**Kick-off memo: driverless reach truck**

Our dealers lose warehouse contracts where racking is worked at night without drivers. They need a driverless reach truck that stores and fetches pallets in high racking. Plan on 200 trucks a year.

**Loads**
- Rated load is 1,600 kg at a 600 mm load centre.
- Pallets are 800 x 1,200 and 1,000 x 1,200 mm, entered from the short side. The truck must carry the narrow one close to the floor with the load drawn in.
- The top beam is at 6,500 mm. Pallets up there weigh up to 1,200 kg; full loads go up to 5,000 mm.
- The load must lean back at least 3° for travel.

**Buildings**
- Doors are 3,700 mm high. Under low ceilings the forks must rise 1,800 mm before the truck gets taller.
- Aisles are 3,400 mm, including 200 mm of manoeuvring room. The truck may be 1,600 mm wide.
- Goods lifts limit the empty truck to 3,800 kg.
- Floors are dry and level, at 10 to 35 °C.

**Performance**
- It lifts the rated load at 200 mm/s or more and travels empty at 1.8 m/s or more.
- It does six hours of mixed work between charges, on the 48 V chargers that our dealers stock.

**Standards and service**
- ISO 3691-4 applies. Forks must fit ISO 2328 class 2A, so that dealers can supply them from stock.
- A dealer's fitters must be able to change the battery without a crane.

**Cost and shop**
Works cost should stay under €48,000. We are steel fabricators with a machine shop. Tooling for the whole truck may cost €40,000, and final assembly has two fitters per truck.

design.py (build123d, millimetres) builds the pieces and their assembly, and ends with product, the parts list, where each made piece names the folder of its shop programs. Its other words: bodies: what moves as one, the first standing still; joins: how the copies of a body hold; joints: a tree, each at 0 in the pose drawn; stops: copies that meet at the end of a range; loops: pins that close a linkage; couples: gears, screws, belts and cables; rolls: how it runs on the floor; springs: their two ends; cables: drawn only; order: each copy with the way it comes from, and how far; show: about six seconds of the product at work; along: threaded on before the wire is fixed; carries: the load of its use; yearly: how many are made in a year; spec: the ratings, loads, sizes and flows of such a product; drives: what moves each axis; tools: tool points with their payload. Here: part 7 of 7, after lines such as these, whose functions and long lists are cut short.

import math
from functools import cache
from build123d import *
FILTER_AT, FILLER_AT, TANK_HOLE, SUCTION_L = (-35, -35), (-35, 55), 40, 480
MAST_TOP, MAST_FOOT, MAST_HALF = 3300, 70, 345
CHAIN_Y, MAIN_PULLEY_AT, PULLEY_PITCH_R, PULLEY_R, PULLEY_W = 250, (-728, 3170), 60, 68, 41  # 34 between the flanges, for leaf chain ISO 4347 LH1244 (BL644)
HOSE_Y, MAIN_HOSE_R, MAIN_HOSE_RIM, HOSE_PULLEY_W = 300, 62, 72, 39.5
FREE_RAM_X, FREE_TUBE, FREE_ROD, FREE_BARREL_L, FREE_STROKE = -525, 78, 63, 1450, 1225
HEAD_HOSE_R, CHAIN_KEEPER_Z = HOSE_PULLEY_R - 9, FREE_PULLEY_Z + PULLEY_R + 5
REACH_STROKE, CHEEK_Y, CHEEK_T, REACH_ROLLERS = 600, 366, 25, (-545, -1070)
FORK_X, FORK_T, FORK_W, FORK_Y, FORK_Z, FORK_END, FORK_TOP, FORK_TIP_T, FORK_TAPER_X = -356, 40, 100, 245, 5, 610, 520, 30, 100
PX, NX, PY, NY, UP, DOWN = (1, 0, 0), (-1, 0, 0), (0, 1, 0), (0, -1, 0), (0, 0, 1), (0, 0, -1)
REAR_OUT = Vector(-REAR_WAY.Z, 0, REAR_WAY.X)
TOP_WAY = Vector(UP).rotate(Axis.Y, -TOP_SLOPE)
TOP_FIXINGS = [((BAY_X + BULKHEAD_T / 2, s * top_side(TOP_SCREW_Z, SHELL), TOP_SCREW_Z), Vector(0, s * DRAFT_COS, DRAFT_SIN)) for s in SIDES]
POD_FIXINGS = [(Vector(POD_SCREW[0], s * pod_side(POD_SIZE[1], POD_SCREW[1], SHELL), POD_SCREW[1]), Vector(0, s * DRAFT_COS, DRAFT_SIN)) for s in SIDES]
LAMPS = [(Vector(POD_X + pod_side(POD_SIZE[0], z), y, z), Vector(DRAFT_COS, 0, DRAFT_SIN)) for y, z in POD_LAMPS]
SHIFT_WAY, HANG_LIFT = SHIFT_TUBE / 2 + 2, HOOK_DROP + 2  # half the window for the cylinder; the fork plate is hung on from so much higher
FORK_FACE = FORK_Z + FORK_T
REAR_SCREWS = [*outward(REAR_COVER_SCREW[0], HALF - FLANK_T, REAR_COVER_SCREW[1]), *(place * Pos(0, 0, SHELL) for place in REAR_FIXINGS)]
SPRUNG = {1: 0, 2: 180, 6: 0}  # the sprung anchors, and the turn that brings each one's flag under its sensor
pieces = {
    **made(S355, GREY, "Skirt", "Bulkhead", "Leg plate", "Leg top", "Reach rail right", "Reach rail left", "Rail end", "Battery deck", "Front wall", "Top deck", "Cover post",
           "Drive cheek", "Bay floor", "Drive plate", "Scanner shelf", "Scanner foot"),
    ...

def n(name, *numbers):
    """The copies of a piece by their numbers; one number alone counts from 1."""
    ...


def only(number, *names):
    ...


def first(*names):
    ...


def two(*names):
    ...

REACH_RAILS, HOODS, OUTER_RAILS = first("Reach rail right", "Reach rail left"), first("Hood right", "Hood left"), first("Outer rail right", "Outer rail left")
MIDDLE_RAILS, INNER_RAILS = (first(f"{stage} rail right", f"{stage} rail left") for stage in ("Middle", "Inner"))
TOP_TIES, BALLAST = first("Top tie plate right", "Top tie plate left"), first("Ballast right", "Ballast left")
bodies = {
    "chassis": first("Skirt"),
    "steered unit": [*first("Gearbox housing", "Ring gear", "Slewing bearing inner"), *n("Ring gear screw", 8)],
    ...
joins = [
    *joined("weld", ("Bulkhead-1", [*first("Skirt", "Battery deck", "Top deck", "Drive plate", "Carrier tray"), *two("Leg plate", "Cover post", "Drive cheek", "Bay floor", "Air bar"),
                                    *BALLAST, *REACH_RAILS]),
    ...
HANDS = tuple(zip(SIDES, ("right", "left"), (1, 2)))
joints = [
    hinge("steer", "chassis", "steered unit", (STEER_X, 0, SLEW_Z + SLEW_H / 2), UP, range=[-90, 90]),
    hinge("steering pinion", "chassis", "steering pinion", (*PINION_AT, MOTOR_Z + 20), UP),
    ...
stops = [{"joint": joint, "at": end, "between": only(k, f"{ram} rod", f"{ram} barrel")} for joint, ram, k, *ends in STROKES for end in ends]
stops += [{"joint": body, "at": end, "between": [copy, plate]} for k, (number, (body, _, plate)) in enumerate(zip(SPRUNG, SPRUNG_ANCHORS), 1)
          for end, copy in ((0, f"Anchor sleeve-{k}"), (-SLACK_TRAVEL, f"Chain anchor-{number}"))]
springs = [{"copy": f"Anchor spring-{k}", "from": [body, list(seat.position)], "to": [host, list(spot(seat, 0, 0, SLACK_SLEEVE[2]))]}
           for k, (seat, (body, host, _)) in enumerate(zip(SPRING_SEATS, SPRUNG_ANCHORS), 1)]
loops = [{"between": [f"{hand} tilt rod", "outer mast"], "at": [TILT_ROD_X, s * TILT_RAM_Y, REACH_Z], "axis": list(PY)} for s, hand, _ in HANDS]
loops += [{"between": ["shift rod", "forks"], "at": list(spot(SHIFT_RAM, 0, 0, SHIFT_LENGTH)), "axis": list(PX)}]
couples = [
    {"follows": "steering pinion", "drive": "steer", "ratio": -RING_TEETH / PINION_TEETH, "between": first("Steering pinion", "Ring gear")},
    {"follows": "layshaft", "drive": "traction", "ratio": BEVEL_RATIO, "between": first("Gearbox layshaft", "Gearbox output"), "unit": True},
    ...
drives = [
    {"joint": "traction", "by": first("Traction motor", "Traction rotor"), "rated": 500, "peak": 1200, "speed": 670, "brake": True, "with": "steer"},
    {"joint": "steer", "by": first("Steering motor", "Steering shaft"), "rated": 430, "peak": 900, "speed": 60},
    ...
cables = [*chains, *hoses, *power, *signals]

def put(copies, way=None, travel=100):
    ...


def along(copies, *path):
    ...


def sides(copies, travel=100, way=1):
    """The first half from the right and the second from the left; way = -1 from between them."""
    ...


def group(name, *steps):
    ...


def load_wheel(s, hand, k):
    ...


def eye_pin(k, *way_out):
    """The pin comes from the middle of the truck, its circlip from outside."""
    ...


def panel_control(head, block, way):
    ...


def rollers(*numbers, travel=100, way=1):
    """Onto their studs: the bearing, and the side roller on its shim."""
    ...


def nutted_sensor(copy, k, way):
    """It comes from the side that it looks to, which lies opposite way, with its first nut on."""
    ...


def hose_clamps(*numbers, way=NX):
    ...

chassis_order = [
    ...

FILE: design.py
    put("Cover bow-1", NX, 150), put("Stop bracket-1", NX), put(two("Cover lug"), NX),
    put(first("Scanner shelf", "Scanner foot"), NX), put(two("Hood grommet"), PX, 30), put([*two("Leg grommet"), *n("Loom grommet", 3)], NX, 40), put("Hose grommet-1", UP, 40),
    put("Carrier end-1", UP, 60), put(two("Carrier screw"), UP, 60),
    *(step for hand in HANDS for step in load_wheel(*hand)),
    group("drive unit", put(first("Gearbox housing", "Gearbox input", "Gearbox layshaft", "Gearbox output")), put("Drive wheel-1", NY, 200), put(n("Wheel bolt", 5), NY, 130),
          put("Ring gear-1", UP), put(first("Slewing bearing inner", "Slewing bearing outer"), UP), put(n("Ring gear screw", 8), UP)),
    put("@drive unit", DOWN, 500), put(n("Slewing screw", 8), UP),
    put(first("Steering motor", "Steering shaft"), UP, 800), put(n("Steering motor screw", 4), UP, 40), put("Steering pinion-1", DOWN, 400), put("Pinion washer-1", DOWN, 400),
    put("Pinion screw-1", DOWN, 400),
    put(first("Traction motor", "Traction end shield", "Traction rotor"), UP, 800), put(n("Motor screw", 4), UP, 40), put(first("Brake body", "Brake disc"), UP),
    put(n("Brake screw", 3), UP),
    group("pump unit", put(first("Pump motor", "Pump end shield")), put("Gear pump-1", DOWN), put(two("Pump screw"), DOWN, 150)),
    *(along(copies, (0, 0, rise), (0, 45, 0), (0, 0, 750 - rise)) for copies, rise in ((n("Rubber mount", 4), 135), ("@pump unit", 135), (n("Mount screw", 4), 380))),
    put(first("Reach cylinder barrel", "Reach cylinder rod"), PX, 1800), put(n("Reach cylinder screw", 4), PX, 50),
    put(two("Fan"), PX, 30), put(two("Fan guard"), PX, 30), put(n("Fan screw", 8), PX, 50), put("Isolator-1", PX, 30), put(two("Isolator screw"), PX, 80),
    group("tank", put("Oil tank-1"), put(first("Return filter", "Filler cap"), UP, SUCTION_L + 40)), along("@tank", (0, -50, 0), (0, 0, 950)),
    put(two("Roller track"), UP, 60), put(n("Track screw", 4), UP, 60), put("Battery-1", NY, 1300), put(two("Battery screw"), NX, 50), put("Pulling eye-1", NY, 40),
    *sides(two("Battery plug"), 60), along("Tank strap-1", (-30, 0, 0), (0, 0, 280), (-500, 0, 0)),
    put(two("Strap screw"), NX, 25), put("Valve bank-1", UP, 300), put(n("Valve screw", 4), NX, 100),
    group("controls", put("Control plate-1"),
          put([*two("Inverter", "Branch fuse"), *first("Main contactor", "Main fuse", "Key fuse", "Key relay", "Steering drive", "Converter"), *n("Standoff", 4)], NX),
          put(n("Controller screw", 24), NX), put("Valve driver board-1", NX), put(n("Board screw", 4), NX), put("Heat sink-1", PX), put(n("Heat sink screw", 4), PX)),
    along("@controls", (-5, 0, 0), (0, 0, 700)), put(n("Control plate screw", 4), NX, 40), along("Air seal-1", (0, 0, 12), (-100, 0, 0)),
    put(first("Navigation computer", "Safety controller", "Radio"), UP), put(n("Deck screw", 6), UP),
    put("Safety scanner-1", NX, 150), put(two("Scanner screw"), DOWN, 65), put("Bumper-1", DOWN, 60), *sides(n("Bumper screw", 6), 70), put("Bumper screw-7", NX, 70),
    *sides(two("Hood safety edge")), *sides(n("Safety edge screw", 4)), put(two("Corner scanner"), PX), put(n("Corner scanner screw", 4), DOWN, 25),
    put(two("Leg strip"), UP, 30), put(n("Leg strip screw", 4), UP, 30),
    put(["Charging block-1", *two("Charging contact")], NY), put(n("Charging block screw", 4), NY),
]

cover_order = [
    group("right flank", put("Flank right-1"), put("Sounder-1", PY, 40), put("Button panel-1", NY), put(n("Panel screw", 4), NY), put(n("Panel nut", 4), PY, 30),
          *panel_control(first("Legend plate", "Stop button"), 1, NY), *panel_control(["Mode selector-1"], 4, NY), *panel_control(["Push button-1"], 5, NY),
          *panel_control(["Push button-2"], 6, NY)),
    group("left flank", put("Flank left-1"), *panel_control(only(2, "Legend plate", "Stop button"), 2, PY)),
    put(two("Flank peg"), PX, 30), put("@right flank", NY, 400), put("@left flank", PY, 400), *sides(n("Flank screw", 4)), put(two("Flank tab screw"), PX, 30),
    *panel_control(only(3, "Legend plate", "Stop button"), 3, REAR_OUT), put("Rear cover-1", NX, 500),
    *(put(f"{name}-{k}", Plane(place).z_dir, 30) for k, place in enumerate(REAR_SCREWS, 1) for name in ("Rear cover washer", "Rear cover screw")),
    group("top cover", put("Top cover-1"), put(two("Hatch gasket"), TOP_WAY, 30), put(two("Hatch ring", "Hatch lid"), TOP_WAY, 30)),
    put("@top cover", UP, 520), *(put(f"{name}-{k}", way, 30) for k, (_, way) in enumerate(TOP_FIXINGS, 1) for name in ("Cover washer", "Top cover screw")),
    put("Pod gasket-1", UP, 300), put("Pod tray-1", UP, 300), put("Pod frame-1", UP, 250), put(n("Pod frame screw", 4), UP),
    put(two("Laser dowel"), UP), put(first("Laser base", "Laser window", "Laser cap"), UP), put(n("Laser screw", 3), UP),
    group("pod", put("Pod-1"), put(two("Status lamp"), LAMPS[0][1], 40), put(two("Lamp nut"), -LAMPS[0][1], 40)), put("@pod", UP, 250),
    *(put(copy, way, 30) for k, (_, way) in enumerate(POD_FIXINGS, 1) for copy in (f"Cover washer-{k + 2}", f"Pod screw-{k}")),
]

reach_order = [
    group("reach carriage", put("Reach floor-1"), put("Reach cross plate-1", NX), *sides(two("Reach cheek")), put("Reach bracket-1", UP, 200), put(two("Cylinder lug"), UP),
          put(n("Cylinder lug", 3, 4, 5, 6), UP), *sides(n("Reach stud", 1, 3, 2, 4)), put("Carrier shelf-1", UP), *rollers(13, 15, 14, 16),
          put("Draw-wire sensor-1", UP, 200), put(two("Wire sensor screw"), UP), put("Carrier end-2", UP), put(n("Carrier screw", 3, 4), UP),
          *nutted_sensor("Reach home sensor-1", 4, PX)),
    put("@reach carriage", PX, 1350), put(two("Rail end"), PX), put(n("Rail end screw", 6), PX), *eye_pin(1, (1200, 0, 0)),
    put(first("Tilt cylinder barrel", "Tilt cylinder rod"), PX, 700), put(only(2, "Tilt cylinder barrel", "Tilt cylinder rod"), PX, 700),
    *eye_pin(2, (0, 0, 60), (1400, 0, 0)), *eye_pin(3, (0, 0, 60), (1400, 0, 0)),
]


def chain_anchors(*numbers):
    return [step for k in numbers for step in (group(f"anchor {k}", put(f"Chain anchor-{k}"), put(f"Anchor lock nut-{k}", DOWN, 80)), put(f"@anchor {k}", UP, 80),
                                               put(f"Anchor nut-{k}", DOWN, 50))]


def sprung_anchor(k):
    number = list(SPRUNG)[k - 1]
    return [*nutted_sensor(f"Slack chain sensor-{k}", k, UP), put(f"Chain anchor-{number}", UP),
            *(put(copy, DOWN, 70) for copy in (*only(k, "Anchor sleeve", "Anchor spring", "Anchor flag"), *only(number, "Anchor nut", "Anchor lock nut")))]


def head_roller(s, k):
    """It drops into its slot once the stages are in, and a screw draws it against the rail."""
    inside = (0, -s, 0)
    return [group(f"head roller {k}", put(f"Head stud-{k}"), put(only(k + 10, "Roller race", "Roller"), inside, 50), put(f"Roller shim-{k + 10}", inside, 50),
                  put(only(k + 10, "Side roller housing", "Side roller"), inside, 50)),
            put(f"@head roller {k}", UP, 150), put(f"Head stud screw-{k}", (0, s, 0), 60)]


def chain_pulley_group(k):
    return group(f"chain pulley {k}", put(f"Chain pulley-{k}"), put(f"Pulley bush-{k}", PY, 50))


def fork_group(s, hand, k):
    inside, its_two, its_three = (0, -s, 0), lambda name: n(name, 2 * k - 1, 2 * k), lambda name: n(name, 3 * k - 2, 3 * k - 1, 3 * k)
    return group(f"{hand} fork", put(f"Fork {hand}-1"), put(f"Fork tip-{k}", PX), put([*its_two("Fork tip screw"), f"Fork tip sensor-{k}"], PX),
                 put(its_three("Duct spacer"), inside), put([f"Cable duct-{k}", *its_two("Cable clip")], inside), put([*its_three("Duct screw"), *its_two("Clip screw")], inside))


inner_mast = group(
    "inner mast", put(INNER_RAILS), put("Ram beam-1", DOWN), put([*n("Inner tie", 4), "Inner top tie-1"], NX), put("Free ram stay-1", PX, 300), *sides(two("Inner chain lug")),
    put(n("Clamp plate", 3, 4, 5), UP), *sides(n("Roller stud", 5, 6)), *rollers(5, 6), *chain_anchors(3, 4, 5), *hose_clamps(2, 3, 4))

free_ram = group(
    "free ram", put(first("Free ram barrel", "Free ram rod")), group("yoke", put("Yoke base-1"), put(two("Yoke plate"), UP), put("Chain keeper-1", PX)), put("@yoke", UP),
    put("Yoke screw-1", UP, 350), chain_pulley_group(3), put("@chain pulley 3", PX, 150), put("Yoke pin-1", NY), put("Pulley pin circlip-3", PY, 10), put("Head pulley-1", NY),
    put("Head pulley screw-1", NY), along("Head pulley nut-1", (0, 12, 0), (0, 0, 60)), put("Hose keeper-1", NY), put("Hose keeper screw-1", NY))

moving_stages = group(
    "moving stages", put(MIDDLE_RAILS), *sides(two("Head plate")), put("Head bar-1", NX), put(two("Pulley lug"), UP, 250), put(two("Ram pad"), DOWN),
    *sides(two("Roller stud"), 60, -1), *sides(n("Roller stud", 3, 4)), *rollers(1, 2, travel=60, way=-1), *rollers(3, 4),
    *(step for s, _, k in HANDS for step in (chain_pulley_group(k), put(f"@chain pulley {k}", UP, 200), put(f"Hose pulley-{k}", UP, 200), put(f"Main pulley pin-{k}", (0, -s, 0), 150),
                                             put(f"Pulley pin circlip-{k}", (0, s, 0), 8))),
    inner_mast, put("@inner mast", DOWN, MAST_TOP), put("Middle foot bar-1", NX), put(n("Foot bar screw", 4), NX), *sides(two("Keeper bolt"), 120))

fork_carriage = group(
    "fork carriage", put("Carriage plate-1"), put("Shift base stud-1", NX), put([*two("Carriage side"), "Carriage chain lug-1"], NX), put(two("Carriage gusset"), NX, 200),
    put("Hose shelf-1", PY), *sides(n("Roller stud", 7, 9, 8, 10)), *rollers(7, 9, 8, 10), *sprung_anchor(3), *hose_clamps(5, way=PX),
    put(two("Slide pad"), UP, 20), put(n("Pad screw", 4), UP, 20), *sides(n("Slide pad", 3, 4), 260), put(n("Pad screw", 5, 6, 7, 8), NX, 20),
    put(n("Slide pad", 5, 6, 7, 8), PX, 20), put(n("Pad screw", 16)[8:], PX, 20),
    group("fork plate", put("Fork plate-1"), put([*two("Upper hook"), "Shift rod stud-1"], NX), *sides(two("Backrest post")),
          put(two("Grease nipple"), UP, 20), put(n("Grease nipple", 3, 4), PX, 20)),
    along("@fork plate", (0, 0, HANG_LIFT), (200, 0, 0)), put(two("Lower hook"), DOWN), put(n("Hook screw", 4), NX),
    put(first("Shift cylinder barrel", "Shift cylinder rod"), NX, 300), put(two("Shift stud circlip"), NX, 10),
    *(fork_group(*hand) for hand in HANDS), *sides(["@right fork", "@left fork"], 200), put(two("Fork latch"), UP),
    put(two("Fork stop screw"), PX), put(first("Pallet camera", "Camera visor"), PX), put(two("Camera screw", "Visor screw"), PX),
    put("Sensor hub plate-1", NY), put(two("Hub plate screw"), NY), put("Sensor hub-1", NY), put("Sensor hub screw-1", NY), put("Sensor hub nut-1", PY, 30))

mast_order = [
    group("mast", put(OUTER_RAILS), put(two("Rail head"), UP), *sides(n("Tie plate", 1, 3, 2, 4)), *sides(TOP_TIES), *sides(n("Foot side", 1, 3, 2, 4)),
          *sides(two("Trunnion boss")), put(n("Tie bar", 3), NX), put("Foot plate-1", NX, 150), put(two("Foot bar"), NX), put(two("Ram stay"), UP), put(two("Clamp plate"), UP),
          put(n("Cylinder lug", 7, 8, 9, 10), NX), *sides(two("Trunnion bush")),
          *sprung_anchor(1), *sprung_anchor(2), *hose_clamps(0, 1), put(n("Draw-wire sensor", 2, 3), PX, 300), put(n("Wire sensor screw", 3, 4, 5, 6), UP, 60),
          put(two("Pulley guard"), UP, 450), *sides(n("Guard screw", 4)), *sides(two("Guard plug")), put("Tilt sensor-1", NY), put(two("Tilt sensor screw"), NY),
          put(two("Main ram barrel", "Main ram rod"), UP, MAST_TOP), put(two("Main ram foot screw"), DOWN),
          moving_stages, put("@moving stages", UP, MAST_TOP), put(two("Main ram head screw"), UP, 60), *(step for s, _, k in HANDS for step in head_roller(s, k)),
          fork_carriage, put("@fork carriage", UP, MAST_TOP), *sides(two("Carriage stop"), 60, -1), *sides(n("Stop screw", 4), 60, -1),
          free_ram, put("@free ram", UP, MAST_TOP), put("Free ram foot screw-1", DOWN),
          put(first("Hose manifold", "Mast junction box"), NX), put(n("Manifold screw", 4), NX),
          group("backrest", put("Backrest hoop-1"), put("Backrest rail-1", PX), put(two("Backrest bar"), PX)), put("@backrest", UP, 250), *sides(n("Backrest bolt", 4))),
    put("@mast", PX, 1200), put(two("Trunnion washer"), UP, 120), put(two("Trunnion shim"), UP, 120), *sides(two("Trunnion")), *sides(n("Trunnion screw", 8)),
    *eye_pin(4, (18, 0, 0), (0, 0, -200)), *eye_pin(5, (18, 0, 0), (0, 0, -200)),
]

# The safety controller, which reads height, reach, tilt and oil pressure on inputs of its own, allows 1,400 kg above 5.5 m of lift and 0.5 degrees of forward tilt above free lift.
# It holds travel to 0.3 m/s while the mast is reached out or above free lift, or a scanner's field is hidden.
# Above free lift it allows travel only with the mast drawn in, and reach only at a standstill
LOAD_CENTRE, RATED_KG = 600, 1600


def lifted(free, main):
    """The strokes of the rams, and the turns that chains and hoses give their idler pulleys."""
    turn = lambda stroke, radius=PULLEY_PITCH_R: round(-math.degrees(stroke / radius))
    return {"free lift": free, "main lift": main, "yoke pulley": turn(free), "head pulley": turn(free, HEAD_HOSE_R),
            **{f"{hand} {kind} pulley": turn(main, radius) for _, hand, _ in HANDS for kind, radius in (("chain", PULLEY_PITCH_R), ("hose", MAIN_HOSE_R))}}


product = {
    "name": "Driverless reach truck",
    "yearly": 200,
    "pieces": pieces,
    "bodies": bodies,
    "joins": joins,
    "joints": joints,
    "stops": stops,
    "springs": springs,
    "loops": loops,
    "couples": couples,
    "rolls": {"along": list(PX), "wheels": [["traction", "Drive wheel-1"], ["right wheel", "Load tyre-1"], ["left wheel", "Load tyre-2"]], "driven_by": "traction"},
    "drives": drives,
    "tools": [{"on": "Fork plate-1", "at": [FORK_X + LOAD_CENTRE, 0, FORK_FACE], "payload_kg": RATED_KG}],
    "cables": cables,
    "order": [*chassis_order, *cover_order, *reach_order, *mast_order],
    "show": [
        {"move": {"traction": 200, **lifted(150, 0)}, "seconds": 1},
        {"move": lifted(FREE_STROKE, 0), "seconds": 1},
        {"move": {"side shift": 50, **lifted(FREE_STROKE, 500)}, "seconds": 1},
        {"move": {"reach": REACH_STROKE}, "seconds": 1},
        {"move": {"tilt": -3, **lifted(FREE_STROKE, 550)}, "seconds": 0.5},
        {"move": {"reach": 0, "side shift": 0}, "seconds": 1},
        {"move": lifted(FREE_STROKE, 0), "seconds": 0.5},
        {"move": {"traction": 0, "steer": 60, **lifted(150, 0)}, "seconds": 1.5},
    ],
    "carries": [{"on": first("Fork right", "Fork left"), "newtons": round(9.81 * RATED_KG)}],
    "spec": {"grams": 3200000, "volts": 48},
}
